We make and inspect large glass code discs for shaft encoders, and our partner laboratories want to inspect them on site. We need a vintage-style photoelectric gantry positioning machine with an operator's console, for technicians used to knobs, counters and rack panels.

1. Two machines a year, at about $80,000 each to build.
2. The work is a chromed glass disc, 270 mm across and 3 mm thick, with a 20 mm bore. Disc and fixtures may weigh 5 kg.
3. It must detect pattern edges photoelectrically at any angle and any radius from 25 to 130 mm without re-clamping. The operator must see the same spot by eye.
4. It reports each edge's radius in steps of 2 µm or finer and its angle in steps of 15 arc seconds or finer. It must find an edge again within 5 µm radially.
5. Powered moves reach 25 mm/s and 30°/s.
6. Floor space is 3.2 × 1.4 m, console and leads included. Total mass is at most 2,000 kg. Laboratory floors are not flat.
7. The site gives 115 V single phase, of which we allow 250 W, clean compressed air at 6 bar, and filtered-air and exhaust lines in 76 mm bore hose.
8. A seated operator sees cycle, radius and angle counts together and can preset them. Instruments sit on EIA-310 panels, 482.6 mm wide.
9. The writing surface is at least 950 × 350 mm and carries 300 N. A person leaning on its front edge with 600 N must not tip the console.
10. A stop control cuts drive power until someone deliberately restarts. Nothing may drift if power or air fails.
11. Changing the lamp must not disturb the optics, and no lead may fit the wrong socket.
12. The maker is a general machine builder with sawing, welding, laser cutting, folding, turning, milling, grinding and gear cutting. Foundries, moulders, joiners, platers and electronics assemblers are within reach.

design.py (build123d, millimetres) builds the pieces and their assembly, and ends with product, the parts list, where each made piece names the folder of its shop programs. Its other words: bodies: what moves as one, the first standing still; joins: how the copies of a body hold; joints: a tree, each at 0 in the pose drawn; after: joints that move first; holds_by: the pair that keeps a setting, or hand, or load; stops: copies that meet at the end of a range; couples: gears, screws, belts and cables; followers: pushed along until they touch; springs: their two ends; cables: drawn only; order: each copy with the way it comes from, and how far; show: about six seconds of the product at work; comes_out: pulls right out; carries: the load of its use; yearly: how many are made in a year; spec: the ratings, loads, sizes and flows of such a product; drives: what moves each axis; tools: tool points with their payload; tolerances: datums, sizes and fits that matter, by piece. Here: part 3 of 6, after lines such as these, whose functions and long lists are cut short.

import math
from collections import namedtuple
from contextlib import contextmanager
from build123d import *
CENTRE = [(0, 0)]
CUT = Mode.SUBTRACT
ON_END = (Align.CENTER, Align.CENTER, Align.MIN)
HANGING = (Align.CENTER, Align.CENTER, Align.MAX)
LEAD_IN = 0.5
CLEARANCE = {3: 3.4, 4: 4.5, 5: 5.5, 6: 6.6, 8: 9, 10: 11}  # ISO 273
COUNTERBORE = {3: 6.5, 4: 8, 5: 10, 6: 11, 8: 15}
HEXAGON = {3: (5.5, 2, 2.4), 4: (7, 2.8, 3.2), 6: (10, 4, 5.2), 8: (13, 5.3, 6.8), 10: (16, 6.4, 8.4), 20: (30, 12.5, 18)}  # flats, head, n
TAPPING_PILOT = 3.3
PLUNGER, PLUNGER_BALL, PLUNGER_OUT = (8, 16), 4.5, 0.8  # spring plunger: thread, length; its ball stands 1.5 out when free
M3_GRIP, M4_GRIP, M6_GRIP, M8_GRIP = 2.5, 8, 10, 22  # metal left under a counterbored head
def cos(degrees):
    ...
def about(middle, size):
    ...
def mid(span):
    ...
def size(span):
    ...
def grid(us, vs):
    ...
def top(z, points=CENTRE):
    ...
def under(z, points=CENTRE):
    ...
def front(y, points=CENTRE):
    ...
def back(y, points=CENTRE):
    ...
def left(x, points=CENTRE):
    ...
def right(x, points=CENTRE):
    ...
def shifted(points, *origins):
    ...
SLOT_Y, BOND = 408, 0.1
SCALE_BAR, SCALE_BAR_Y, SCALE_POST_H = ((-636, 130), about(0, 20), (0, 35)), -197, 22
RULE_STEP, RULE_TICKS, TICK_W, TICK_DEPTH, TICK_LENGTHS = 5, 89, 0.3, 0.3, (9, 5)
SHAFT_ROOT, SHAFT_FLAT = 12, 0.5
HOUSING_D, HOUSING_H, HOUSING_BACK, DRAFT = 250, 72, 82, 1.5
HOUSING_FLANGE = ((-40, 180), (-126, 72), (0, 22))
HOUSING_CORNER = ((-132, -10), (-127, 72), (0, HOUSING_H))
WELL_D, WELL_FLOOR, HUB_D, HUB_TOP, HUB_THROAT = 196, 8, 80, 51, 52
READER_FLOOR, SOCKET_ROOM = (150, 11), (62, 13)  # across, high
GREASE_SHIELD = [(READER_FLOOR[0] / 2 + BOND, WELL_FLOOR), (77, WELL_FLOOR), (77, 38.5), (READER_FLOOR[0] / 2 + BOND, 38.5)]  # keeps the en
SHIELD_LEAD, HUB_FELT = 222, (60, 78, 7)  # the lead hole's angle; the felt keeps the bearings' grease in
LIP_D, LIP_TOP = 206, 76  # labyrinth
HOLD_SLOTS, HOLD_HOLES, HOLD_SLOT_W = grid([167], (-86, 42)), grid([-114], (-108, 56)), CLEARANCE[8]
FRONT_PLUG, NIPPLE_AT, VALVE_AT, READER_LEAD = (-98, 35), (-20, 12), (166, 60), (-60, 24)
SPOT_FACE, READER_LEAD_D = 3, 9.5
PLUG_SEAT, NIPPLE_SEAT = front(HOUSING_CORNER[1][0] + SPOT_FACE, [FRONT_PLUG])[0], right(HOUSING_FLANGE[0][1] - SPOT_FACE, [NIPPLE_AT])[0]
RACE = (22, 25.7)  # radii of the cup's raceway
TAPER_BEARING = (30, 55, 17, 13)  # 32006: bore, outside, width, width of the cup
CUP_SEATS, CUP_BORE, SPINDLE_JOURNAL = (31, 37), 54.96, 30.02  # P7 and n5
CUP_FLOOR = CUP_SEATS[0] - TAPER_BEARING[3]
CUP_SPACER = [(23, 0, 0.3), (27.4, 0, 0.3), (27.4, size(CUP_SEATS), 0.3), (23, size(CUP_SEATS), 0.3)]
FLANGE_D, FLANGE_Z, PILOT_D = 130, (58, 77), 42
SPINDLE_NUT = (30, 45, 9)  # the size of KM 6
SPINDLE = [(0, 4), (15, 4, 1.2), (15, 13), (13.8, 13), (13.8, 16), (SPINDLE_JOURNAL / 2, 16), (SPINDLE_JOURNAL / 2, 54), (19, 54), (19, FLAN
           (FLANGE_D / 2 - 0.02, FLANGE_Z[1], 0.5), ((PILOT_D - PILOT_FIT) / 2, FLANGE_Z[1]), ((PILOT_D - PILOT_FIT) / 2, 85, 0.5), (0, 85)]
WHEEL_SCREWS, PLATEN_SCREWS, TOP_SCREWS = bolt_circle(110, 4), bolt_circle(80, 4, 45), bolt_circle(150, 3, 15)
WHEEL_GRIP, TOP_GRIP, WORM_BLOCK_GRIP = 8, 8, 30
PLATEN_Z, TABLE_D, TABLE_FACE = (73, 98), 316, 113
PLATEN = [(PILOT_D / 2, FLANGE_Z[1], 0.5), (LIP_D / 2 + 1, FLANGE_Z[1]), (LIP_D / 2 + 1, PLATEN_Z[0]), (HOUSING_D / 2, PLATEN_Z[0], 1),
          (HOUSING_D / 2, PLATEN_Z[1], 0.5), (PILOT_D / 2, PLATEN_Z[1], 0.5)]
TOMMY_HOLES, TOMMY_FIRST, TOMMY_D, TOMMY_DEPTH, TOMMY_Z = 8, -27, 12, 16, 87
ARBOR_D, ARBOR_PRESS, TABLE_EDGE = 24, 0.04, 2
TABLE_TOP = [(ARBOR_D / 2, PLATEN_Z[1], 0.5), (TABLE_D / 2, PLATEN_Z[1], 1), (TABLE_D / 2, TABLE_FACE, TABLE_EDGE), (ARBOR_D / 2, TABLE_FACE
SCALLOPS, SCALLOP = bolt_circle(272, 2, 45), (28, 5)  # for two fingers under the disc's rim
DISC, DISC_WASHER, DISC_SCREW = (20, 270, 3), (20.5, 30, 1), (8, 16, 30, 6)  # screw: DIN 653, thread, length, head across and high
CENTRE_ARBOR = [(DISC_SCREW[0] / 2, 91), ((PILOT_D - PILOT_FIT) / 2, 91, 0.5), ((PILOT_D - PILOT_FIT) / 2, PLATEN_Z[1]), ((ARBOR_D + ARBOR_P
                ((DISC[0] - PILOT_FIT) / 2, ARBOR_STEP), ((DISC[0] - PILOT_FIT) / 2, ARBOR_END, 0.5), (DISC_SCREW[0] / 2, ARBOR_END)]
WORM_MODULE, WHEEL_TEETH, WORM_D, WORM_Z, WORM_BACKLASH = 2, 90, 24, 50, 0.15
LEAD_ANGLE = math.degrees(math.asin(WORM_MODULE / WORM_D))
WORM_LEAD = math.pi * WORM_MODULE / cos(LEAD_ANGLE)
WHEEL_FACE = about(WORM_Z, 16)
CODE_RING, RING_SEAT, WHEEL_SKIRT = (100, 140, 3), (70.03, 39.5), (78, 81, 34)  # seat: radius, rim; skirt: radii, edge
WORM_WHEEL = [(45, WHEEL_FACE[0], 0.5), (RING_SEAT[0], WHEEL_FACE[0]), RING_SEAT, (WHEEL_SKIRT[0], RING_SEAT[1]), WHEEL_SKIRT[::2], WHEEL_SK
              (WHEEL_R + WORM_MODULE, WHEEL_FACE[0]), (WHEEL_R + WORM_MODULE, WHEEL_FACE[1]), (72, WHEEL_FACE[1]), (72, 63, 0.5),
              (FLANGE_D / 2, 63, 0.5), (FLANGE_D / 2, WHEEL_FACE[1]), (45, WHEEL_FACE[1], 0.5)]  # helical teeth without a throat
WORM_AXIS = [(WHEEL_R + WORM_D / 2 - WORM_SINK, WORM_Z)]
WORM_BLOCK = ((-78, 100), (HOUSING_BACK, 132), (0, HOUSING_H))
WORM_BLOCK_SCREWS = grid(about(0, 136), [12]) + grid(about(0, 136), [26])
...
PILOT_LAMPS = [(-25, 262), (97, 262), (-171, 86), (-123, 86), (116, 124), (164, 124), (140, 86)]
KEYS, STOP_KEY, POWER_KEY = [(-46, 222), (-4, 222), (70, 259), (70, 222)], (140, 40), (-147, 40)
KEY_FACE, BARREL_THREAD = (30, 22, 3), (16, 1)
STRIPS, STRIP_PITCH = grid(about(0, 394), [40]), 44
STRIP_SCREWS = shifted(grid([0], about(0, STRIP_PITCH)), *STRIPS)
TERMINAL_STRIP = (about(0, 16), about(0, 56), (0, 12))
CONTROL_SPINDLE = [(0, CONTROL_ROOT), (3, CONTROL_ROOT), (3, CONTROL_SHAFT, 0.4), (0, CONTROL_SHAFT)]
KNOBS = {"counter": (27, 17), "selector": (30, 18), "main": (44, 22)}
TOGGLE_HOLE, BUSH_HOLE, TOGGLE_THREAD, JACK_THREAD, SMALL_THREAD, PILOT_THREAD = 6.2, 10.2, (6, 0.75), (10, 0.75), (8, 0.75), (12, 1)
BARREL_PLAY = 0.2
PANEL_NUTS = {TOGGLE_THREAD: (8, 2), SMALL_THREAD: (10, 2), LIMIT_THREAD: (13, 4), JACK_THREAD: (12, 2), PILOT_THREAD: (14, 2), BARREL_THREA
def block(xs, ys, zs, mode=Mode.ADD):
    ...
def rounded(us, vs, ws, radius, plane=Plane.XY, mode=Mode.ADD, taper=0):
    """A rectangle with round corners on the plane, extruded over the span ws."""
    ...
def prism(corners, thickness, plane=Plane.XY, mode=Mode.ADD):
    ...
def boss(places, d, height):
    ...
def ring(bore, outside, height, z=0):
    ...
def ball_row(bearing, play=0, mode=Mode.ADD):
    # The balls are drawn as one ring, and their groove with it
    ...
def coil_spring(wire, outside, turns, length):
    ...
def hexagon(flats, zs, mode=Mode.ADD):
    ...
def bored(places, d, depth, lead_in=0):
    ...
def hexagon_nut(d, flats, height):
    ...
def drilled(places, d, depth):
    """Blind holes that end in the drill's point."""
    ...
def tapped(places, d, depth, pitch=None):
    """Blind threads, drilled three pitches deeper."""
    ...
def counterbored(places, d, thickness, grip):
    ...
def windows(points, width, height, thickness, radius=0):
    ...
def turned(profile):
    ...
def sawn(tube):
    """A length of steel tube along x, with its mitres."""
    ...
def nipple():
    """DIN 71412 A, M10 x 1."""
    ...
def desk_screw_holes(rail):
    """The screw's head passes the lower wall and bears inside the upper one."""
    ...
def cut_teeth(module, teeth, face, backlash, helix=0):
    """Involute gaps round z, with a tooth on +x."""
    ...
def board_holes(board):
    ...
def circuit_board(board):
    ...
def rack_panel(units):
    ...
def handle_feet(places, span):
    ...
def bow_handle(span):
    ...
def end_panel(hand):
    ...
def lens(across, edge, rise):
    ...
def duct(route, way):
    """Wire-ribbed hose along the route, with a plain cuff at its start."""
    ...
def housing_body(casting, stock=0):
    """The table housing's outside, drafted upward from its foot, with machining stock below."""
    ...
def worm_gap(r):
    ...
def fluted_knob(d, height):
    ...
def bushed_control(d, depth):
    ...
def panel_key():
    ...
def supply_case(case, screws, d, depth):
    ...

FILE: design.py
# ================================================================ Rotary table
def make_table_housing():
    with BuildPart() as housing:
        housing_body(housing)
        boss(top(HOUSING_H), LIP_D, LIP_TOP - HOUSING_H)
        bored(top(LIP_TOP), WELL_D, LIP_TOP - WELL_FLOOR)
        boss(top(0), HUB_D, HUB_TOP)
        boss(top(0), *READER_FLOOR)
        block(about(0, HOUSING_D), (HOUSING_BACK, HOUSING_D), (0, LIP_TOP), CUT)
        bored(top(HUB_TOP), HUB_THROAT, HUB_TOP)
        bored(under(0), *SOCKET_ROOM)
        bored(top(HUB_TOP), CUP_BORE, HUB_TOP - CUP_FLOOR, LEAD_IN)
        with BuildSketch():
            with Locations(*shifted(HOLD_SLOTS, (HOLD_SLOT_W, 0))):
                SlotCenterToCenter(2 * HOLD_SLOT_W, HOLD_SLOT_W)
        extrude(amount=HOUSING_FLANGE[2][1], mode=CUT)
        counterbored(top(HOUSING_H, HOLD_HOLES), 8, HOUSING_H, M8_GRIP)
        bored(back(HOUSING_BACK, WORM_BLOCK_SCREWS), 6, 20)
        bored(under(0, FLOOR_SCREWS), 4, READER_FLOOR[1])
        bored(under(0, FLOOR_PEGS), READER_PEG, READER_FLOOR[1])
        bored(left(HOUSING_CORNER[0][0], [READER_LEAD]), READER_LEAD_D, 65)
        tapped(top(HOUSING_FLANGE[2][1], [VALVE_AT]), 8, 11)
        for seat in (PLUG_SEAT, NIPPLE_SEAT):
            bored([seat * Pos(0, 0, SPOT_FACE)], 16, SPOT_FACE)
        tapped([PLUG_SEAT], 10, 10, 1)
        bored([NIPPLE_SEAT], 10, 10)
        bored([NIPPLE_SEAT], 9, 86)
    return housing.part


def make_housing_plug():
    with BuildPart() as plug:
        turned([(0, -8), (5, -8, 0.6), (5, 0), (7, 0), (7, 4, 0.5), (0, 4)])
        hexagon(5, (-1, 4), CUT)
    return plug.part


def make_grease_nipple():
    with BuildPart() as grease_nipple:
        nipple()
        Hole(1)
    return grease_nipple.part


def make_drain_nipple():
    with BuildPart() as drain_nipple:
        nipple()
        Hole(1.5)
    return drain_nipple.part


def make_air_valve():
    with BuildPart() as valve:
        turned([(0, -8), (4, -8, 0.6), (4, 0), (7, 0), (7, 16, 2), (0, 16)])
        lever = Pos(0, 0, 13) * Rot(-16, 0, 0)
        boss([lever], 5, 40)
        with Locations(lever * Pos(0, 0, 42)):
            Sphere(5)
    return valve.part


def make_spindle_bearing_cup():
    with BuildPart() as cup:
        outside, width = TAPER_BEARING[1] / 2, TAPER_BEARING[3]
        turned([(RACE[0], 0), (outside, 0, 0.6), (outside, width), (RACE[1], width)])
    return cup.part


def make_spindle_bearing_cone():
    with BuildPart() as spindle_bearing_cone:
        bore, width = TAPER_BEARING[0] / 2, TAPER_BEARING[2]
        turned([(bore, 0), (RACE[0] - 0.04, 0), (RACE[1] - 0.04, TAPER_BEARING[3]), (21, 15), (21, width), (bore, width, 0.6)])  # with its rollers as one cone
    return spindle_bearing_cone.part


def make_cup_spacer():
    with BuildPart() as spacer:
        turned(CUP_SPACER)
    return spacer.part


def make_spindle_nut():
    with BuildPart() as nut:
        ring(*SPINDLE_NUT)
        with PolarLocations(SPINDLE_NUT[1] / 2, 4):
            Box(4, 5, SPINDLE_NUT[2], align=ON_END, mode=CUT)
    return nut.part


def make_spindle():
    with BuildPart() as spindle:
        turned(SPINDLE)
        counterbored(top(FLANGE_Z[1], WHEEL_SCREWS), 6, size(FLANGE_Z), WHEEL_GRIP)
        bored(top(FLANGE_Z[1], PLATEN_SCREWS), 6, size(FLANGE_Z))
    return spindle.part


def make_worm_wheel():
    with BuildPart() as wheel:
        turned(WORM_WHEEL)
        bored(top(WHEEL_FACE[1], WHEEL_SCREWS), 6, size(WHEEL_FACE))
        cut_teeth(WORM_MODULE, WHEEL_TEETH, WHEEL_FACE, WORM_BACKLASH, LEAD_ANGLE)
    return wheel.part


def make_angle_encoder_ring():
    with BuildPart() as angle_encoder_ring:
        ring(*CODE_RING)
    return angle_encoder_ring.part


def make_angle_encoder_reader():
    with BuildPart() as reader:
        block(*ANGLE_READER)
        counterbored(top(ANGLE_READER[2][1], ANGLE_READER_SCREWS), 4, size(ANGLE_READER[2]), M4_GRIP + 1)
        boss(under(ANGLE_READER[2][0], READER_PEGS), READER_PEG - 0.02, READER_PEG)
    return reader.part


def make_grease_shield():
    with BuildPart() as shield:
        turned(GREASE_SHIELD)
        bored(right(GREASE_SHIELD[1][0], [(0, READER_LEAD[1])]), READER_LEAD_D, READER_LEAD_D)
    return shield.part


def make_hub_felt():
    with BuildPart() as felt:
        ring(*HUB_FELT)
    return felt.part


def make_platen():
    with BuildPart() as platen:
        turned(PLATEN)
        counterbored(top(PLATEN_Z[1], PLATEN_SCREWS), 6, PLATEN_Z[1] - FLANGE_Z[1], M6_GRIP)
        bored(top(PLATEN_Z[1], TOP_SCREWS), 6, size(PLATEN_Z))
        drilled([Rot(0, 0, TOMMY_FIRST + 360 * k / TOMMY_HOLES) * right(HOUSING_D / 2, [(0, TOMMY_Z)])[0] for k in range(TOMMY_HOLES)], TOMMY_D, TOMMY_DEPTH)
    return platen.part

def make_table_top():
    with BuildPart() as table_top:
        turned(TABLE_TOP)
        counterbored(top(TABLE_FACE, TOP_SCREWS), 6, TABLE_FACE - PLATEN_Z[1], TOP_GRIP)
        bored(top(TABLE_FACE, SCALLOPS), *SCALLOP, TABLE_EDGE)
    return table_top.part


def make_centre_arbor():
    with BuildPart() as arbor:
        turned(CENTRE_ARBOR)
    return arbor.part


def make_work_disc():
    with BuildPart() as disc:
        ring(*DISC)
    return disc.part


def make_disc_washer():
    with BuildPart() as washer:
        ring(*DISC_WASHER)
    return washer.part


def make_disc_screw():
    with BuildPart() as screw:
        d, length, head, height = DISC_SCREW
        turned([(0, -length), (d / 2, -length, 0.6), (d / 2, 0), (head / 2, 0, 0.5), (head / 2, height, 0.5), (0, height)])
    return screw.part


def make_worm_block():
    with BuildPart() as worm_block:
        block(*WORM_BLOCK)
        bored(right(WORM_BLOCK[0][1], WORM_AXIS), WORM_BEARING[2], size(WORM_BLOCK[0]), LEAD_IN)
        with BuildSketch(Plane.YZ.offset(WORM_BLOCK[0][0])):
            with Locations(*WORM_AXIS):
                SlotOverall(*SWING_SEAT[:2])
        extrude(amount=SWING_SEAT[2], mode=CUT)
        bored(back(WORM_BLOCK[1][1], WORM_PLUNGER), PLUNGER[0], WORM_BLOCK[1][1] - WORM_AXIS[0][0])
        rounded(*WORM_WINDOW[:2], (-HOUSING_BACK - WORM_WINDOW[2], -HOUSING_BACK), 6.5, Plane.XZ, CUT)
        counterbored(back(WORM_BLOCK[1][1], WORM_BLOCK_SCREWS), 6, size(WORM_BLOCK[1]), WORM_BLOCK_GRIP)
        bored(WORM_NIPPLE, 10, WORM_BLOCK[1][1] - WORM_AXIS[0][0])
        tapped(left(WORM_BLOCK[0][0], WORM_CAP_SCREWS) + right(WORM_BLOCK[0][1], GEAR_CASE_SCREWS), 4, 10.5)
    return worm_block.part


def make_worm():
    with BuildPart() as worm:
        turned(WORM)
        with BuildSketch(Plane.XZ) as gap:
            Polygon(*[(r, side * worm_gap(r) / 2) for r, side in ((WORM_ROOT, -1), (WORM_TIP + 0.5, -1), (WORM_TIP + 0.5, 1), (WORM_ROOT, 1))], align=None)
        with BuildLine() as path:
            Helix(WORM_LEAD, WORM_LEAD, WORM_D / 2)
        one_turn = sweep(gap.sketch, path.line, is_frenet=True, mode=Mode.PRIVATE)
        for k in range(-4, 4):
            add(Pos(0, 0, k * WORM_LEAD) * one_turn, mode=CUT)
        bored(right(WORM_TIP, [(0, GEAR_X + GEAR_PIN_Z)]), GEAR_PIN_HOLE, 2 * WORM_TIP)
    return worm.part


def make_worm_bearing_inner():
    with BuildPart() as worm_bearing_inner:
        ring(WORM_BEARING[0], WORM_BEARING[1], WORM_BEARING[3])
        ball_row(WORM_BEARING, 0.03, CUT)
    return worm_bearing_inner.part


def make_worm_bearing_outer():
    with BuildPart() as worm_bearing_outer:
        ring(WORM_BEARING[1] + 0.1, *WORM_BEARING[2:])
        ball_row(WORM_BEARING)
    return worm_bearing_outer.part


def make_worm_spring():
    with BuildPart() as spring:
        coil_spring(*WORM_SPRING, WORM_SPRING_FITTED)
    return spring.part


def make_spring_plunger():
    with BuildPart() as plunger:
        d, length = PLUNGER
        turned([(0, PLUNGER_OUT), (d / 2, PLUNGER_OUT, 0.6), (d / 2, PLUNGER_OUT + length, 0.6), (0, PLUNGER_OUT + length)])
        for z in (PLUNGER_OUT, PLUNGER_OUT + length):
            block(about(0, d), about(0, 1.2), about(z, 3), CUT)
        with Locations((0, 0, PLUNGER_BALL / 2)):
            Sphere(PLUNGER_BALL / 2)
    return plunger.part


def make_worm_cap():
    with BuildPart() as cap:
        rounded(*WORM_CAP, 3)
        bored(top(WORM_CAP[2][1], WORM_CAP_SCREWS), CLEARANCE[4], WORM_CAP[2][1])
    return cap.part


def make_gear_case():
    with BuildPart() as gear_case:
        rounded(GEAR_CASE[1], GEAR_CASE[2], GEAR_CASE[0], GEAR_CASE_ROUND, Plane.YZ)
        face, depth = GEAR_CASE[0][1], size(GEAR_CASE[0])
        bored(right(face, WORM_AXIS), GEAR_ROOM, depth - GEAR_CASE_FLOOR)
        bored(right(face, MOTOR_AXIS), PINION_ROOM, depth - GEAR_CASE_FLOOR)
        boss(left(GEAR_CASE[0][0], WORM_AXIS), *GEAR_CASE_SPIGOT)
        bored(right(face, WORM_AXIS), GEAR_CASE_THROAT, depth + GEAR_CASE_SPIGOT[1])
        bored(right(face, MOTOR_PLATE_DOWELS), GEAR_PIN_HOLE, depth)
        counterbored(right(face, GEAR_CASE_SCREWS), 4, depth, M4_GRIP)
        tapped(right(face, MOTOR_PLATE_SCREWS), 4, 9)
        bored(back(GEAR_CASE[1][1], [GEAR_PIN_WAY]), 6, GEAR_CASE[1][1] - WORM_AXIS[0][0])
    return gear_case.part


def make_motor_plate():
    with BuildPart() as plate:
        rounded(MOTOR_PLATE[1], MOTOR_PLATE[2], MOTOR_PLATE[0], GEAR_CASE_ROUND, Plane.YZ)
        face, thickness = MOTOR_PLATE[0][0], size(MOTOR_PLATE[0])
        bored(left(face, MOTOR_AXIS), TABLE_MOTOR_BOSS[0] + 0.1, thickness)
        bored(left(face, MOTOR_PLATE_SCREWS), CLEARANCE[4], thickness)
        bored(left(face, MOTOR_PLATE_DOWELS), DOWEL_SLIP, thickness)
        counterbored(left(face, shifted(TABLE_MOTOR_SCREWS, *MOTOR_AXIS)), 3, thickness, M3_GRIP)
    return plate.part


def make_spur_gear():
    with BuildPart() as gear:
        turned(SPUR_GEAR)
        cut_teeth(GEAR_MODULE, GEAR_TEETH, (0, GEAR_FACE), GEAR_BACKLASH)
        bored(right(WORM_TIP, [(0, GEAR_PIN_Z)]), GEAR_PIN_HOLE, 2 * WORM_TIP)
    return gear.part


def make_pinion():
    with BuildPart() as pinion:
        turned(PINION)
        cut_teeth(GEAR_MODULE, PINION_TEETH, (0, GEAR_FACE), GEAR_BACKLASH)
        bored(right(PINION[3][0], [(0, GEAR_PIN_Z)]), 4, PINION[3][0])
    return pinion.part


def make_table_motor():
    with BuildPart() as motor:
        boss(under(0), *TABLE_MOTOR)
        fillet(motor.edges().sort_by(Axis.Z)[0], 8)
        boss(top(0), *TABLE_MOTOR_BOSS)
        bored(top(0, TABLE_MOTOR_SCREWS), 3, 7)
        bored(top(TABLE_MOTOR_BOSS[1]), TABLE_MOTOR_SHAFT[0] + 0.1, SHAFT_ROOT + TABLE_MOTOR_BOSS[1])
    return motor.part


def make_table_motor_shaft():
    with BuildPart() as shaft:
        d, length = TABLE_MOTOR_SHAFT
        boss(top(-SHAFT_ROOT), d, length + SHAFT_ROOT)
        block((d / 2 - SHAFT_FLAT, d), about(0, d), (TABLE_MOTOR_BOSS[1] + 2, length), CUT)
    return shaft.part


# ================================================================ Saddle and focus drive
def make_saddle():
    with BuildPart() as piece:
        block(*SADDLE)
        block(*SADDLE_KEEL)
        for x, _ in KEEPER_PLACES:
            block(about(x, size(KEEPER[0])), SADDLE[1], (SADDLE_KEEL[2][0], KEEPER_Z), CUT)
        face = SADDLE[2][1]
        bored(under(KEEPER_Z, shifted(KEEPER_SCREWS, *KEEPER_PLACES)), 6, SADDLE_T)
        rounded(*SADDLE_WINDOW, (face - SADDLE_T, face), 20, mode=CUT)
        bored(top(face, [(0, HEAD_Y)]), DUCT_HOLE, SADDLE_T)
        bored(top(face, BUSH_PLACES), BUSH_SEAT, SADDLE_T)
        bored(top(face, TOOLING_HOLES), TOOLING_D, SADDLE_T)
        bored(top(face, FOCUS_AXIS), SLEEVE_THREAD[0], SADDLE_T)
        bored(top(face, [TRAVERSE_LOCK]), CLEARANCE[8], SADDLE_T)
        tapped(under(face - SADDLE_T, shifted(STRAP_HEEL, TRAVERSE_LOCK)), 6, 13)
        tapped(back(SADDLE_KEEL[1][1], KEEL_PLUNGERS), PLUNGER[0], PLUNGER[1] + 2)
        bored(top(face, OIL_HOLES), OIL_HOLE_D, face)
        bored(top(face, STOP_BRACKET_SCREWS), 4, face)
        counterbored(under(face - SADDLE_T, shifted(STAND_SCREWS, (READER_X, 0))), 6, SADDLE_T, M6_GRIP)
    return piece.part


def make_saddle_keeper():
    with BuildPart() as keeper:
        rounded(*KEEPER, 2)
        bored(top(0, KEEPER_SCREWS), CLEARANCE[6] + 0.4, size(KEEPER[2]))
    return keeper.part


def make_clamp_strap():
    with BuildPart() as strap:
        xs, _, (low, high) = CLAMP_STRAP
        block(*CLAMP_STRAP)
        block(*STRAP_TOE)
        block(xs, (STRAP_TOE[1][1], STRAP_NECK[1]), (high - STRAP_RELIEF, high), CUT)
        block(xs, STRAP_NECK, (low, high - STRAP_RELIEF - STRAP_NECK_T), CUT)
        bored(top(high), CLAMP_THREAD[0], high - low)
        bored(top(high, STRAP_HEEL), CLEARANCE[6], high - low)
    return strap.part


def make_clamp_screw():
    with BuildPart() as screw:
        turned(CLAMP_SCREW)
    return screw.part


def make_stop_bracket():
    with BuildPart() as bracket:
        xs, ys, zs = STOP_BRACKET
        block(xs, ys, zs)
        block(xs, (SADDLE[1][0] - 0.5, ys[1]), SADDLE[2], CUT)
        bored(left(xs[0], STOP_AXIS), MICROMETER_STEM, size(xs))
        bored(front(ys[0], [(mid(xs), STOP_AXIS[0][1])]), 4, SCALE_BAR_Y - ys[0])
        counterbored(top(zs[1], STOP_BRACKET_SCREWS), 4, zs[1] - SADDLE[2][1], M4_GRIP + 1)
    return bracket.part


def make_micrometer_sleeve():
    with BuildPart() as sleeve:
        turned(MICROMETER_SLEEVE)
        radius, zero = MICROMETER_SLEEVE[1][0], MICROMETER_THIMBLE[3][1]
        with Locations(*[(-radius, 0, zero + mark) for mark in range(MICROMETER_RANGE + 1)]):
            Box(2 * TICK_DEPTH, 3, TICK_W, mode=CUT)
    return sleeve.part


def make_micrometer_thimble():
    with BuildPart() as thimble:
        turned(MICROMETER_THIMBLE)
        radius, edge = MICROMETER_THIMBLE[2]
        with Locations((0, 0, edge)), PolarLocations(radius, 10):
            Box(2 * TICK_DEPTH, TICK_W, 6, mode=CUT)
    return thimble.part


def make_guide_bush():
    with BuildPart() as bush:
        turned(GUIDE_BUSH)
        bored(front(-GUIDE_BUSH[3][0], [(0, BUSH_LOCK_Z)]), LOCK_THREAD[0], GUIDE_BUSH[3][0])
    return bush.part


def make_lock_screw():
    with BuildPart() as screw:
        turned(LOCK_SCREW)
        bored(under(0), LOCK_TIP[0] + BOND, LOCK_TIP[1])
    return screw.part


def make_lock_tip():
    with BuildPart() as tip:
        boss(top(0), *LOCK_TIP)
    return tip.part


def make_focus_sleeve():
    with BuildPart() as sleeve:
        turned(FOCUS_SLEEVE)
    return sleeve.part


def make_thrust_bearing_seat():
    with BuildPart() as seat:
        ring(THRUST_BEARING[0] + 1, THRUST_BEARING[1], THRUST_WASHER)
        ring(THRUST_BEARING[0] + 2, THRUST_BEARING[1] - 1, THRUST_BEARING[2] - 2 * THRUST_WASHER, THRUST_WASHER)  # balls and cage
    return seat.part


def make_thrust_bearing_washer():
    with BuildPart() as washer:
        ring(*THRUST_BEARING[:2], THRUST_WASHER, THRUST_BEARING[2] - THRUST_WASHER)
    return washer.part


def make_focus_screw():
    with BuildPart() as screw:
        turned(FOCUS_SCREW)
        bored(right(FOCUS_THREAD[0], grid([0], FOCUS_PINS)), FOCUS_PIN_HOLE, 2 * FOCUS_THREAD[0])
    return screw.part


def make_focus_collar():
    with BuildPart() as collar:
        turned(FOCUS_DIAL)
        bored(right(FOCUS_DIAL[1][0], [(0, DIAL_PIN_Z)]), FOCUS_PIN_HOLE, 2 * FOCUS_DIAL[1][0])
    return collar.part


def make_handwheel():
    with BuildPart() as handwheel:
        turned(HANDWHEEL)
        bored(right(HANDWHEEL[1][0], [(0, HANDWHEEL_PIN_Z)]), FOCUS_PIN_HOLE, 2 * HANDWHEEL[1][0])
        bored(top(HANDWHEEL_H, [(CRANK_R, 0)]), 6, HANDWHEEL_RIM)
    return handwheel.part


def make_focus_pin():
    with BuildPart() as pin:
        boss(top(0), *FOCUS_PIN)
        chamfer(pin.edges(), 0.4)
    return pin.part


def make_crank_handle():
    with BuildPart() as handle:
        turned(CRANK_HANDLE)
    return handle.part


def make_magnifier_stand():
    with BuildPart() as stand:
        prism(STAND_OUTLINE, STAND_T, Plane.YZ.offset(-STAND_T / 2))
        tapped(under(SADDLE[2][1], STAND_SCREWS), 6, 13)
        drilled(top(INDEX_BLOCK[2][1], [(0, ROD_POST_Y)]), *POST_SOCKET)
        bored(left(-STAND_T / 2, [POST_SCREW]), 4, STAND_T / 2)
        tapped(front(INDEX_BLOCK[1][1], INDEX_SCREWS), 4, 10)
    return stand.part


def make_index_block():
    with BuildPart() as index_block:
        block(*INDEX_BLOCK)
        counterbored(front(INDEX_BLOCK[1][0], INDEX_SCREWS), 4, size(INDEX_BLOCK[1]), M4_GRIP)
    return index_block.part


def make_rod_post():
    with BuildPart() as post:
        turned(ROD_POST)
        bored(front(-ROD_POST[5][0], [(0, ROD_Z)]), ROD_D + 0.1, 2 * ROD_POST[5][0])
        tapped(top(ROD_POST[-1][1]), *ROD_CLAMP)
    return post.part


def make_magnifier_rod():
    with BuildPart() as rod:
        Cylinder(ROD_D / 2, size(ROD_Y), align=ON_END)
    return rod.part


def make_magnifier_frame():
    with BuildPart() as frame:
        block(*MAGNIFIER)
        chamfer(frame.edges().filter_by(Axis.Z).group_by(Axis.Y)[-1], MAGNIFIER_SHOULDER)
        xs, ys, zs = MAGNIFIER_GLASS
        rounded(xs, ys, zs, GLASS_ROUND, mode=CUT)
        rounded(about(mid(xs), size(xs) - 2 * GLASS_LEDGE), about(mid(ys), size(ys) - 2 * GLASS_LEDGE), MAGNIFIER[2], GLASS_ROUND, mode=CUT)
        bored(top(MAGNIFIER[2][1]), ROD_D + 0.1, MAGNIFIER[2][1])
        bored(back(MAGNIFIER[1][1], [(0, mid(MAGNIFIER[2]))]), 4, MAGNIFIER[1][1])
        tapped(right(MAGNIFIER[0][1], [SCALE_LAMP_AT]), 4, 8)
    return frame.part


def make_magnifier_lens():
    with BuildPart() as magnifier_lens:
        xs, ys, zs = MAGNIFIER_GLASS
        rounded(about(mid(xs), size(xs) - 1), about(mid(ys), size(ys) - 1), zs, GLASS_ROUND)
    return magnifier_lens.part


def make_scale_lamp_hood():
    with BuildPart() as hood:
        turned([(0, -6), (2, -6), (2, 0), (7, 0), (12, 6), (12, 20), (9, 26), (0, 26)])
    return hood.part


def make_scale_lamp_holder():
    with BuildPart() as holder:
        turned([(0, 26), (9, 26), (9, 76, 2), (0, 76)])
    return holder.part


# ================================================================ Head
def make_head_base():
    with BuildPart() as base:
        block(*HEAD_BASE)
        block(*HEAD_NOSE)
        face, nose = HEAD_BASE[2][1], HEAD_NOSE[2][0]
        bored(under(nose), OBJECTIVE_THREAD[0] - OBJECTIVE_THREAD[1], face - nose)
        bored(under(nose), OBJECTIVE_THREAD[0], OBJECTIVE_SOCKET)
        bored(top(face, grid(COLUMN_X, [COLUMN_Y])), CLEARANCE[10], face)
        bored(top(face, grid(COLUMN_X, [COLUMN_Y])), *POST_RECESS)
        bored(top(face, HEAD_SCREWS), CLEARANCE[4], face)
        counterbored(under(nose, BENCH_SCREWS), 4, face - nose, M4_GRIP)
    return base.part


def make_head_case():
    with BuildPart() as head_case:
        wall, side = HEAD_CASE.wall, HEAD_CASE.w / 2
        block(HEAD_BASE[0], HEAD_CASE_Y, HEAD_CASE_Z)
        block(about(0, HEAD_CASE.w - 2 * wall), about(mid(HEAD_CASE_Y), HEAD_CASE.h - 2 * wall), HEAD_CASE_Z, CUT)
        tapped(top(HEAD_CASE_Z[1], HEAD_SCREWS) + under(HEAD_CASE_Z[0], HEAD_SCREWS), 4, 12)
        bored(right(side, [SIDE_SPIGOT]), SPIGOT_HOLE, wall)
        bored(back(HEAD_CASE_Y[1], HEAD_GLANDS) + left(-side, [AIRFLOW_AT]), 12, wall)
        bored(front(HEAD_CASE_Y[0], [(0, PORT_Z)]), PORT_THREAD[0], wall)
        bored(front(HEAD_CASE_Y[0], FRONT_BOSS_SCREWS) + back(HEAD_CASE_Y[1], COVER_SCREWS), 4, wall)
        bored(back(HEAD_CASE_Y[1], COVER_RODS), COVER_ROD_D + 0.2, wall)
        rounded(*HATCH, (-HEAD_CASE_Y[1], wall - HEAD_CASE_Y[1]), HATCH_ROUND, Plane.XZ, CUT)
    return head_case.part


def make_head_cover():
    with BuildPart() as cover:
        rounded(*HEAD_COVER, 4)
        bored(top(HEAD_COVER[2][1], COVER_SCREWS), CLEARANCE[4], HEAD_COVER[2][1])
        bored(top(HEAD_COVER[2][1], COVER_RODS), CLEARANCE[4], HEAD_COVER[2][1])
        bored(top(HEAD_COVER[2][1], shifted(LAMP_SCREWS, (0, LAMP_Z))), CLEARANCE[3], HEAD_COVER[2][1])
    return cover.part


def make_cover_rod():
    with BuildPart() as rod:
        turned(COVER_ROD)
    return rod.part


def make_cover_knob():
    with BuildPart() as cover_knob:
        turned(COVER_KNOB)
    return cover_knob.part


def make_head_lid():
    with BuildPart() as lid:
        block(HEAD_BASE[0], HEAD_CASE_Y, (0, HEAD_LID_T))
        rounded(*LID_TONGUE, (0, HEAD_LID_T), 4)
        bored(top(HEAD_LID_T), SPIGOT_HOLE, HEAD_LID_T)
        bored(top(HEAD_LID_T, HEAD_SCREWS + shifted(FOCUS_NUT_SCREWS, (0, COLUMN_Y))), CLEARANCE[4], HEAD_LID_T)
    return lid.part


def make_duct_spigot():
    with BuildPart() as spigot:
        turned(DUCT_SPIGOT)
    return spigot.part


def make_head_post():
    with BuildPart() as post:
        block(*HEAD_POST)
        boss(under(0) + top(HEAD_POST[2][1]), *POST_SPIGOT)
        Hole(CLEARANCE[10] / 2 + 1)
    return post.part


def make_column_block():
    with BuildPart() as column_block:
        block(*COLUMN_BLOCK)
        bored(top(COLUMN_BLOCK[2][1]), CLEARANCE[10], COLUMN_BLOCK[2][1])
        bored(top(COLUMN_BLOCK[2][1]), COLUMN_D, COLUMN_SOCKET, LEAD_IN)
        bored(under(0), *POST_RECESS)
    return column_block.part


def make_guide_column():
    with BuildPart() as column:
        turned(GUIDE_COLUMN)
        tapped(under(0), *COLUMN_THREAD)
    return column.part


def make_column_circlip():
    with BuildPart() as circlip:
        ring(*CIRCLIP)
        block(about(0, 3), (0, CIRCLIP[1]), (0, CIRCLIP[2]), CUT)
    return circlip.part


def make_focus_nut():
    with BuildPart() as nut:
        turned(FOCUS_NUT)
        tapped(top(FOCUS_NUT_H), FOCUS_THREAD[0], FOCUS_NUT_DEPTH, FOCUS_PITCH)
        tapped(under(0, FOCUS_NUT_SCREWS), 4, 12)
    return nut.part


def make_viewing_port():
    with BuildPart() as port:
        turned(VIEWING_PORT)
    return port.part


def make_port_eyepiece():
    with BuildPart() as eyepiece:
        turned(PORT_EYEPIECE)
    return eyepiece.part


def make_front_boss():
    with BuildPart() as front_boss:
        block(*FRONT_BOSS)
        counterbored(front(FRONT_BOSS[1][0], FRONT_BOSS_SCREWS), 4, size(FRONT_BOSS[1]), M4_GRIP)
    return front_boss.part


def make_objective_barrel():
    with BuildPart() as barrel:
        turned(OBJECTIVE_BARREL)
    return barrel.part


def make_objective_lens():
    with BuildPart() as objective_lens:
        turned(OBJECTIVE_LENS)
    return objective_lens.part


def make_optics_bench():
    with BuildPart() as bench:
        block(*OPTICS_BENCH)
        rear, thickness = OPTICS_BENCH[1][1], size(OPTICS_BENCH[1])
        counterbored(back(rear, CONDENSER_SCREWS + MIRROR_BLOCK_SCREWS + CELL_SCREWS), 4, thickness, BENCH_GRIP)
        bored(back(rear, grid([0], SCANNER_Z)), SCANNER_HOLE, thickness)
        bored(back(rear, grid([0], SCANNER_Z)), COUNTERBORE[8] + 1, thickness - BENCH_GRIP)
        bored(back(rear, shifted(board_holes(PHOTOCELL_BOARD[::-1]), HEAD_BOARD)), 3, thickness)
        tapped(under(OPTICS_BENCH[2][0], BENCH_SCREWS), 4, 10)
    return bench.part


def make_lamp_spacer():
    with BuildPart() as spacer:
        ring(*LAMP_SPACER)
    return spacer.part

def make_lamp_socket():
    with BuildPart() as socket:
        rounded(about(0, 32), about(0, 16), (0, LAMP_SOCKET_T), 6)
        bored(top(LAMP_SOCKET_T, LAMP_SCREWS), CLEARANCE[3], LAMP_SOCKET_T)
        bored(top(LAMP_SOCKET_T, LAMP_PINS), 1.25, LAMP_SOCKET_T)
    return socket.part


def make_lamp():
    with BuildPart() as lamp:
        radius, length = LAMP_BULB[0] / 2, LAMP_BULB[1] - LAMP_SOCKET_T
        turned([(0, 0), (radius, 0), (radius, length, 3), (0, length)])
        boss(under(0, LAMP_PINS), 1.25, LAMP_SOCKET_T)
    return lamp.part


def make_condenser_mount():
    with BuildPart() as mount:
        block(*CONDENSER_MOUNT)
        low, high = CONDENSER_MOUNT[2]
        bored(top(high), CONDENSER_BORE, high - low)
        bored(top(high), CONDENSER_LENS[0] + BOND, LENS_SEAT)
        bored(top(high), SLIT[0] + BOND, high - SLIT_Z)
        rounded(*SPLITTER_POCKET, 4.5, Plane.XZ, CUT)
        tapped(back(CONDENSER_MOUNT[1][1], CONDENSER_SCREWS), 4, 10)
    return mount.part


def make_condenser_lens():
    with BuildPart() as condenser_lens:
        lens(*CONDENSER_LENS)
    return condenser_lens.part


def make_slit():
    with BuildPart() as slit:
        Cylinder(SLIT[0] / 2, SLIT[1], align=ON_END)
        windows(CENTRE, SLIT[2], SLIT[3], SLIT[1])
    return slit.part


def make_mirror_oscillator():
    with BuildPart() as oscillator:
        reach = OPTICS_BENCH[1][0]
        turned([(0, -7), (3, -7, 0.5), (3, 0), (10, 0), (10, 13, 1), (0, 13)])
        block((-MIRROR[2], -1), about(0, 4), (13, reach))
        block((-MIRROR[2], 0), about(0, MIRROR[0]), about(reach, MIRROR[1]))
    return oscillator.part


def make_oscillator_nut():
    with BuildPart() as nut:
        hexagon_nut(*SCANNER_NUT)
    return nut.part


def make_mirror_block():
    with BuildPart() as mirror_block:
        block(*MIRROR_BLOCK)
        apex, level = MIRROR_X - (SCANNER_Z[0] - SCANNER_Z[1]) / 2 - MIRROR[2] / cos(45), mid(SCANNER_Z)
        with BuildSketch(Plane.XZ.offset(-MIRROR_BLOCK[1][1])) as vee:
            Polygon((apex, level), (0, level + apex), (0, level - apex), align=None)
            fillet(vee.vertices().sort_by(Axis.X)[0], MIRROR_ROOT)
        extrude(amount=size(MIRROR_BLOCK[1]), mode=CUT)
        tapped(back(MIRROR_BLOCK[1][1], MIRROR_BLOCK_SCREWS), 4, 10)
    return mirror_block.part


def make_fixed_mirror():
    with BuildPart() as mirror:
        Box(*MIRROR, align=HANGING)
    return mirror.part


def make_photocell_holder():
    with BuildPart() as holder:
        block(*CELL_HOLDER)
        bored(right(CELL_HOLDER[0][1], [(0, CELL_Z)]), CELL_BORE, size(CELL_HOLDER[0]))
        tapped(back(CELL_HOLDER[1][1], CELL_SCREWS), 4, 10)
    return holder.part


def make_beam_splitter():
    with BuildPart() as splitter:
        Box(SPLITTER, SPLITTER, SPLITTER)
    return splitter.part


def make_photocell_lens():
    with BuildPart() as photocell_lens:
        lens(*CELL_LENS)
    return photocell_lens.part


def make_photocell():
    with BuildPart() as photocell:
        Cylinder(CELL_LENS[0] / 2, 10, align=ON_END)
    return photocell.part


def make_cable_gland():
    with BuildPart() as gland:
        turned([(0, -7), (6, -7, 0.6), (6, 0), (7, 0), (7, 18, 2), (0, 18)])
        hexagon(14.5, (0, 4))
        bored(top(18), 6, 25)
    return gland.part


def make_airflow_switch():
    with BuildPart() as switch:
        turned([(0, -24), (4, -24), (4, -8), (6, -8), (6, 0), (0, 0)])
        hexagon(15, (0, 4))
        block(about(0, 7), about(0, 1), (-45, -24))
    return switch.part


def make_upper_duct():
    with BuildPart() as upper_duct:
        duct(UPPER_DUCT, (0, 0, 1))
    return upper_duct.part


def make_lower_duct():
    with BuildPart() as lower_duct:
        duct(LOWER_DUCT, (1, 0, 0))
    return lower_duct.part


def make_hose_clamp():
    with BuildPart() as clamp:
        ring(*HOSE_CLAMP)
        block(about(0, 18), (HOSE_CLAMP[0] / 2 + 0.2, HOSE_CLAMP[0] / 2 + 8), (0, HOSE_CLAMP[2]))
    return clamp.part


# ================================================================ Console frame, covers and desk
def make_front_stile():
    with BuildPart() as stile:
        sawn(FRONT_STILE)
    return stile.part


def make_slope_stile():
    with BuildPart() as stile:
        sawn(SLOPE_STILE)
    return stile.part


def make_roof_stile():
    with BuildPart() as stile:
        sawn(ROOF_STILE)
        bored(top(STILE / 2, grid(BAY_BOLTS[2], [0])), FRAME_HOLE, STILE)
        bored(back(STILE / 2, [(along - SET_BACK[2], 0) for along in ROOF_SCREW_ROWS]), TAPPING_PILOT, STILE_WALL)
    return stile.part


def make_rear_stile():
    with BuildPart() as stile:
        sawn(REAR_STILE)
        start = BAY_OUTLINE[3][1] - SET_BACK[3]
        bored(top(STILE / 2, grid(BAY_BOLTS[3], [0])), FRAME_HOLE, STILE)
        bored(back(STILE / 2, [(start - z, 0) for z in REAR_SCREW_ROWS]), TAPPING_PILOT, STILE_WALL)
    return stile.part


def make_floor_stile():
    with BuildPart() as stile:
        sawn(FLOOR_STILE)
        bored(top(STILE / 2, grid(BAY_BOLTS[4], [0])), FRAME_HOLE, STILE)
    return stile.part


def make_bay_tie():
    with BuildPart() as tie:
        sawn(BAY_TIE)
    return tie.part


def make_floor_tie():
    with BuildPart() as tie:
        sawn(BAY_TIE)
        bored(top(STILE / 2, [(BAY_TIE.length / 2 + x, CHASSIS_INSET) for x in CHASSIS_SCREW_X]), TAPPING_PILOT, STILE_WALL)
    return tie.part


def make_desk_tie():
    with BuildPart() as tie:
        sawn(DESK_TIE)
        bored(top(STILE / 2, [(DESK_TIE.length / 2 + x, DESK_BOLT_Z - DESK_TIE_Z) for x in DESK_BOLTS]), FRAME_HOLE, STILE)
    return tie.part


def make_bay_sill():
    with BuildPart() as sill:
        sawn(BAY_SILL)
    return sill.part


def make_kick_rail():
    with BuildPart() as rail:
        sawn(KICK_RAIL)
    return rail.part


def make_plinth_runner():
    with BuildPart() as runner:
        sawn(PLINTH_RUNNER)
        bored(back(PLINTH_RUNNER.w / 2, shifted(PLINTH_BOLTS, (PLINTH_RUNNER.length - BAY_DEPTH, -BAY_FLOOR / 2))), CLEARANCE[8], STILE_WALL)
    return runner.part


def make_plinth_bar():
    with BuildPart() as bar:
        block(*PLINTH_BAR)
        tapped(left(PLINTH_BAR[0][0], PLINTH_BOLTS) + right(PLINTH_BAR[0][1], PLINTH_BOLTS), 8, 25)
        tapped(under(PLINTH_BAR[2][0], grid(about(0, 2 * LEVEL_X), LEVEL_Y[1:])), LEVEL_FOOT[0], LEVEL_TAP)  # the outer one takes a foot; both bars are alike
    return bar.part


def make_levelling_post():
    with BuildPart() as post:
        block(*LEVEL_POST)
        tapped(under(LEVEL_POST[2][0], [(0, LEVEL_Y[0])]), LEVEL_FOOT[0], LEVEL_TAP)
    return post.part


def make_levelling_foot():
    with BuildPart() as foot:
        d, length, base, height = LEVEL_FOOT
        turned([(0, -length), (d / 2, -length, 0.6), (d / 2, 0), (0, 0)])
        hexagon(HEXAGON[d][0], (0, height / 2))
        boss(top(height / 2), base, height / 2)
    return foot.part


def make_earth_stud():
    with BuildPart() as earth_stud:
        boss(top(0), *EARTH_STUD)
        boss(top(0), *EARTH_STUD_FLANGE)
    return earth_stud.part


def make_rack_strip():
    with BuildPart() as strip:
        block(about(0, RACK_RAIL_W), (0, RACK_UNITS * UNIT), about(0, RACK_RAIL_T))
        bored(top(RACK_RAIL_T / 2, [(RAIL_HOLE_X, k * UNIT + step) for k in range(RACK_UNITS) for step in RACK_STEPS]), 5, RACK_RAIL_T)
    return strip.part


def make_knee_strip():
    with BuildPart() as strip:
        block(about(0, RACK_RAIL_W), (0, KNEE_UNITS * UNIT), about(0, RACK_RAIL_T))
        bored(top(RACK_RAIL_T / 2, grid([RAIL_HOLE_X], [*RACK_SCREWS[12], *(12 * UNIT + v for v in RACK_SCREWS[1])])), 5, RACK_RAIL_T)
    return strip.part


def make_left_end_panel():
    with BuildPart() as panel:
        end_panel(1)
    return panel.part


def make_right_end_panel():
    with BuildPart() as panel:
        end_panel(-1)
    return panel.part


def make_panel_stud():
    with BuildPart() as panel_stud:
        turned([(0, 0), (3, 0), (3, STUD_LENGTH, 0.6), (0, STUD_LENGTH)])
        rounded(*STUD_HEAD, 5)
    return panel_stud.part


def make_stud_spacer():
    with BuildPart() as spacer:
        ring(6.4, 12, END_PANEL_DEPTH - SHEET - STUD_HEAD[2][1])
    return spacer.part


def make_crush_sleeve():
    with BuildPart() as sleeve:
        turned(CRUSH_SLEEVE)
    return sleeve.part


def make_roof_panel():
    with BuildPart() as panel:
        rounded(*ROOF_PANEL, 2)
        bored(top(SHEET, ROOF_SCREWS), CLEARANCE[5], SHEET)
    return panel.part


def make_socket_panel():
    with BuildPart() as panel:
        rounded(*REAR_PANEL, 2)
        bored(top(SHEET, REAR_SCREWS), CLEARANCE[5], SHEET)
        windows(VENTS, *VENT, SHEET, 2)
        bored(top(SHEET, SOCKET_PLACES), BARREL_THREAD[0] + BARREL_PLAY, SHEET)
    return panel.part


def make_fan_panel():
    with BuildPart() as panel:
        rounded(*REAR_PANEL, 2)
        bored(top(SHEET, REAR_SCREWS), CLEARANCE[5], SHEET)
        for v in FAN_SLOTS:
            windows([(0, FAN_Z + v)], round(2 * math.sqrt((FAN[2] / 2) ** 2 - (abs(v) + VENT[1] / 2) ** 2)), VENT[1], SHEET, 2)
        bored(top(SHEET, shifted(FAN_SCREWS, (0, FAN_Z)) + [PANEL_EARTH_AT]), CLEARANCE[4], SHEET)
        windows([INLET_AT], *INLET_CUT, SHEET, 2)
        bored(top(SHEET, shifted(INLET_SCREWS, INLET_AT)), CLEARANCE[3], SHEET)
    return panel.part


def make_knee_panel():
    with BuildPart() as panel:
        rack_panel(12)
    return panel.part


def make_knee_filler():
    with BuildPart() as filler:
        rack_panel(1)
    return filler.part


def make_filler_panel():
    with BuildPart() as panel:
        rack_panel(2)
    return panel.part


def make_name_plate():
    with BuildPart() as plate:
        block(*NAME_PLATE)
        rounded(*NAME_PLATE_FIELD, 2.5, mode=CUT)
    return plate.part


def make_desk_front_rail():
    with BuildPart() as rail:
        sawn(DESK_FRONT)
        desk_screw_holes(DESK_FRONT)
    return rail.part


def make_desk_back_rail():
    with BuildPart() as rail:
        sawn(DESK_BACK)
        desk_screw_holes(DESK_BACK)
        bored(back(STILE / 2, [(DESK_BACK.length / 2 + x, DESK_BOLT_Z - DESK_UNDER + DESK_BACK.h / 2) for x in DESK_BOLT_X]), FRAME_HOLE, STILE)
    return rail.part


def make_desk_arm():
    with BuildPart() as arm:
        sawn(DESK_ARM)
    return arm.part


def make_desk_top():
    with BuildPart() as desk_top:
        block(about(0, 2 * BAY_W), (-DESK_DEPTH, 0), (0, DESK_T))
        drilled(under(0, grid(DESK_SCREW_X, DESK_RAIL_Y)), DESK_PILOT, DESK_T - 3)
    return desk_top.part


# ================================================================ Console panels and electronics
def make_counter_panel():
    with BuildPart() as panel:
        rack_panel(3)
        windows(grid(DECADE_X, [DECADE_Y]), *DECADE_WINDOW, PANEL_T, 1)
        windows(shifted(grid(DECADE_X, PRESET_Y), (PRESET_OFFSET, 0)), *PRESET_WINDOW, PANEL_T, 1)
        for points, d in ((COUNTER_KNOBS, BUSH_HOLE), (COUNTER_TOGGLES, TOGGLE_HOLE), (COUNTER_JACKS, BUSH_HOLE), (COUNTER_BUTTONS + COUNTER_PIN_JACKS, SMALL_THREAD[0] + BARREL_PLAY),
                          (BEZEL_SCREWS, CLEARANCE[3]), (handle_feet(COUNTER_HANDLES, COUNTER_HANDLE), CLEARANCE[4])):
            bored(top(PANEL_T, points), d, PANEL_T)
    return panel.part


def make_counter_bezel():
    with BuildPart() as bezel:
        rounded(*BEZEL, 3)
        windows([(0, mid(BEZEL[1]))], size(BEZEL[0]) - 2 * BEZEL_RIM, size(BEZEL[1]) - 2 * BEZEL_RIM, BEZEL[2][1], 2)
        bored(under(0, BEZEL_SCREWS), 3, BEZEL[2][1])
    return bezel.part


def make_readout_filter():
    with BuildPart() as readout_filter:
        block(*FILTER)
    return readout_filter.part


def make_counter_handle():
    with BuildPart() as handle:
        bow_handle(COUNTER_HANDLE)
    return handle.part


def make_panel_handle():
    with BuildPart() as handle:
        bow_handle(PANEL_HANDLE)
    return handle.part


def make_card_cage():
    with BuildPart() as cage:
        side, face, rear = (CAGE_W - SHEET) / 2, -SHEET / 2, SHEET / 2 - CAGE_DEPTH
        with BuildSketch(Plane.XZ.offset(-CAGE_Y[1])):
            with BuildLine():
                FilletPolyline((-CAGE_FLANGE / 2, face), (-side, face), (-side, rear), (side, rear), (side, face), (CAGE_FLANGE / 2, face), radius=BEND_R + SHEET / 2)
            trace(line_width=SHEET)
        extrude(amount=size(CAGE_Y), dir=(0, -1, 0))
        bored(top(0, handle_feet(COUNTER_HANDLES, COUNTER_HANDLE)), CLEARANCE[4] + 0.3, SHEET)
        bored(under(-CAGE_DEPTH, CAGE_SCREWS), CLEARANCE[4], SHEET)
        bored(under(-CAGE_DEPTH, shifted(board_holes(SWITCH_BOARD), SWITCH_BOARD_AT)), CLEARANCE[3], SHEET)
        bored(under(-CAGE_DEPTH, [CAGE_LEAD]), GROMMET[0], SHEET)
    return cage.part


def make_card_guide():
    with BuildPart() as guide:
        block(*CARD_GUIDE)
        for x in CARD_X:
            block(about(x - mid(CARD_ROW), GUIDE_GROOVE[0]), (0, GUIDE_GROOVE[1]), CARD_GUIDE[2], CUT)
        drilled(under(CARD_GUIDE[2][0], grid(GUIDE_SCREW_X, [mid(CARD_GUIDE[1])])), TAPPING_PILOT, 12)
    return guide.part


def make_edge_connector_block():
    with BuildPart() as edge_connector_block:
        block(*EDGE_BLOCK)
        for x in CARD_X:
            block(about(x, BOARD_T + 0.1), about(CARD_Y, CARD_TAB[1] + 0.4), (CARD_Z - DECADE_CARD[0] - CARD_TAB[0], EDGE_BLOCK[2][1]), CUT)
        bored(under(EDGE_BLOCK[2][0], shifted(grid(GUIDE_SCREW_X, [CARD_Y]), (mid(CARD_ROW), 0))), TAPPING_PILOT, size(EDGE_BLOCK[2]))
    return edge_connector_block.part


def make_cage_grommet():
    with BuildPart() as grommet:
        ring(GROMMET[1], GROMMET[0], SHEET, -SHEET)
        for z in (0, -SHEET - GROMMET[3]):
            ring(*GROMMET[1:], z)
    return grommet.part


def make_decade_card():
    with BuildPart() as card:
        block((0, DECADE_CARD[0]), about(0, DECADE_CARD[1]), (0, BOARD_T))
        block((0, DECADE_CARD[0] + CARD_TAB[0]), about(0, CARD_TAB[1]), (0, BOARD_T))
    return card.part


def make_sequencer_board():
    with BuildPart() as board:
        circuit_board(SEQUENCER_BOARD)
        bored(top(BOARD_T, SEQUENCER_POSTS), BOARD_HOLE, BOARD_T)
    return board.part


def make_servo_board():
    with BuildPart() as board:
        circuit_board(SERVO_BOARD)
    return board.part


def make_photocell_board():
    with BuildPart() as board:
        circuit_board(PHOTOCELL_BOARD)
    return board.part


def make_encoder_board():
    with BuildPart() as board:
        circuit_board(ENCODER_BOARD)
    return board.part


def make_switch_board():
    with BuildPart() as board:
        circuit_board(SWITCH_BOARD)
    return board.part


def make_board_spacer():
    with BuildPart() as spacer:
        ring(*SPACER)
    return spacer.part


def make_meter_panel():
    with BuildPart() as panel:
        rack_panel(4)
        for points, d in ((METERS, METER_BARREL[0] + 1), (shifted(METER_STUDS, *METERS), CLEARANCE[3]), ([MAIN_KNOB], BUSH_HOLE), (UPPER_TOGGLES, TOGGLE_HOLE),
                          ([UPPER_BUTTON], SMALL_THREAD[0] + BARREL_PLAY), (handle_feet(UPPER_HANDLES, PANEL_HANDLE), CLEARANCE[4])):
            bored(top(PANEL_T, points), d, PANEL_T)
    return panel.part


def make_control_panel():
    with BuildPart() as panel:
        rack_panel(7)
        bored(top(PANEL_T, KEYS + [STOP_KEY, POWER_KEY]), BARREL_THREAD[0] + BARREL_PLAY, PANEL_T)
        for points, d in ((TIMERS, TIMER_BARREL[0] + 1), (shifted(TIMER_STUDS, *TIMERS), CLEARANCE[3]), (LOWER_KNOBS, BUSH_HOLE), (PILOT_LAMPS, PILOT_THREAD[0] + BARREL_PLAY),
                          (STRIP_SCREWS, CLEARANCE[3]), (handle_feet(LOWER_HANDLES, PANEL_HANDLE), CLEARANCE[4])):
            bored(top(PANEL_T, points), d, PANEL_T)
    return panel.part


def make_meter_case():
    with BuildPart() as meter_case:
        rounded(about(0, METER[0]), about(0, METER[1]), (0, METER[2]), 4)
        rounded(*METER_DIAL, 3, mode=CUT)
        boss(top(METER[2], [(0, METER_PIVOT)]), *ZERO_SCREW)
        block(about(0, ZERO_SCREW[0]), about(METER_PIVOT, 1), about(METER[2] + ZERO_SCREW[1], 1.6), CUT)
        boss(under(0), *METER_BARREL)
        boss(under(0, METER_STUDS), 3, INSTRUMENT_STUD)
    return meter_case.part


def make_meter_dial():
    with BuildPart() as dial:
        rounded(*METER_DIAL, 3)
        with BuildSketch(Plane.XY.offset(METER_DIAL[2][1])):
            with Locations((0, METER_PIVOT)):
                with PolarLocations(METER_ARC, 11, 55, 70, endpoint=True):
                    Rectangle(5, 0.6)
                with PolarLocations(METER_ARC * 0.62, 1, 120):
                    Rectangle(METER_ARC * 0.6, 0.6)
        extrude(amount=-TICK_DEPTH, mode=CUT)
    return dial.part


def make_hour_meter_case():
    with BuildPart() as hour_meter_case:
        rounded(about(0, TIMER[0]), about(0, TIMER[1]), (0, TIMER[2]), 5)
        block(*TIMER_WINDOW, CUT)
        boss(under(0), *TIMER_BARREL)
        boss(under(0, TIMER_STUDS), 3, INSTRUMENT_STUD)
    return hour_meter_case.part


def make_hour_meter_register():
    with BuildPart() as register:
        block(*TIMER_WINDOW)
    return register.part


def make_rotary_switch():
    with BuildPart() as switch:
        bushed_control(26, 16)
    return switch.part


def make_rotary_switch_shaft():
    with BuildPart() as shaft:
        turned(CONTROL_SPINDLE)
    return shaft.part


def make_lamp_potentiometer():
    with BuildPart() as potentiometer:
        bushed_control(32, 15)
    return potentiometer.part


def make_potentiometer_shaft():
    with BuildPart() as shaft:
        turned(CONTROL_SPINDLE)
    return shaft.part


def make_bush_nut():
    with BuildPart() as nut:
        hexagon_nut(JACK_THREAD[0], *PANEL_NUTS[JACK_THREAD])
    return nut.part


def make_button_nut():
    with BuildPart() as nut:
        hexagon_nut(SMALL_THREAD[0], *PANEL_NUTS[SMALL_THREAD])
    return nut.part


def make_pilot_nut():
    with BuildPart() as nut:
        hexagon_nut(PILOT_THREAD[0], *PANEL_NUTS[PILOT_THREAD])
    return nut.part


def make_counter_knob():
    with BuildPart() as counter_knob:
        fluted_knob(*KNOBS["counter"])
    return counter_knob.part


def make_selector_knob():
    with BuildPart() as selector_knob:
        fluted_knob(*KNOBS["selector"])
    return selector_knob.part


def make_main_knob():
    with BuildPart() as main_knob:
        fluted_knob(*KNOBS["main"])
    return main_knob.part


def make_toggle_switch():
    with BuildPart() as switch:
        block(about(0, 13), about(0, 8), (-13, -PANEL_T))
        block(about(0, 10), about(0, 0.8), (-18, -13))
        turned([(0, -PANEL_T), (3, -PANEL_T), (3, 5), (1.35, 5), (1.65, 13.5), (0.8, 14.7), (0, 14.7)])
    return switch.part


def make_toggle_nut():
    with BuildPart() as nut:
        hexagon_nut(TOGGLE_THREAD[0], *PANEL_NUTS[TOGGLE_THREAD])
    return nut.part


def make_coaxial_socket():
    with BuildPart() as socket:
        turned([(0, -7), (5, -7, 0.4), (5, 0), (6.3, 0), (6.3, 2), (4.8, 2), (4.8, 13), (4.1, 13), (4.1, 5), (0, 5)])
    return socket.part


def make_reset_button():
    with BuildPart() as button:
        turned([(0, -10), (4, -10, 0.4), (4, 0), (5.5, 0), (5.5, 2, 0.5), (2.5, 2), (2.5, 7, 0.5), (0, 7)])
    return button.part


def make_pin_jack():
    with BuildPart() as jack:
        turned([(0, -10), (4, -10, 0.4), (4, 0), (5.5, 0), (5.5, 4, 1), (1, 4), (1, -4), (0, -4)])
    return jack.part


def make_pilot_lamp():
    with BuildPart() as lamp:
        turned([(0, -16), (6, -16, 0.5), (6, 0), (8, 0), (8, 12), (0, 12)])
        fillet(lamp.edges().sort_by(Axis.Z)[-1], 5)
    return lamp.part


def make_lit_key():
    with BuildPart() as key:
        panel_key()
    return key.part


def make_stop_button():
    with BuildPart() as button:
        panel_key()
    return button.part


def make_terminal_strip():
    with BuildPart() as strip:
        block(*TERMINAL_STRIP)
        bored(under(0, grid([0], about(0, STRIP_PITCH))), 3, 7)
        bored(top(TERMINAL_STRIP[2][1], grid([0], (-13.5, -4.5, 4.5, 13.5))), 7, 4)
    return strip.part


def make_main_supply():
    with BuildPart() as supply:
        supply_case(MAIN_SUPPLY, MAIN_SUPPLY_SCREWS, 4, 6)  # a screw may enter 4
    return supply.part


def make_logic_supply():
    with BuildPart() as supply:
        supply_case(LOGIC_SUPPLY, LOGIC_SUPPLY_SCREWS, 3, 4)  # a screw may enter 2
    return supply.part


def make_contactor():
    with BuildPart() as contactor:
        Box(*CONTACTOR, align=ON_END)
        block(about(0, 20), about(0, 82), (0, 4))
        bored(top(4, CONTACTOR_SCREWS), CLEARANCE[4], 4)
    return contactor.part


def make_fuse_block():
    with BuildPart() as fuse_block:
        Box(*FUSE_BLOCK, align=ON_END)
        block(about(0, 84), about(0, 14), (0, 4))
        bored(top(4, FUSE_BLOCK_SCREWS), CLEARANCE[4], 4)
        with Locations(*top(FUSE_BLOCK[2], grid(FUSE_X, [0]))):
            Box(5, 19, 8, align=ON_END)
    return fuse_block.part


def make_earth_tag():
    with BuildPart() as tag:
        ring(*EARTH_RING)
        block((3, 16), about(0, 4), (0, EARTH_RING[2]))
    return tag.part


def make_toothed_washer():
    with BuildPart() as washer:
        ring(*TOOTHED_WASHER)
        with PolarLocations(TOOTHED_WASHER[1] / 2, 11):
            Box(1.6, 0.4, TOOTHED_WASHER[2], align=ON_END, mode=CUT)
    return washer.part
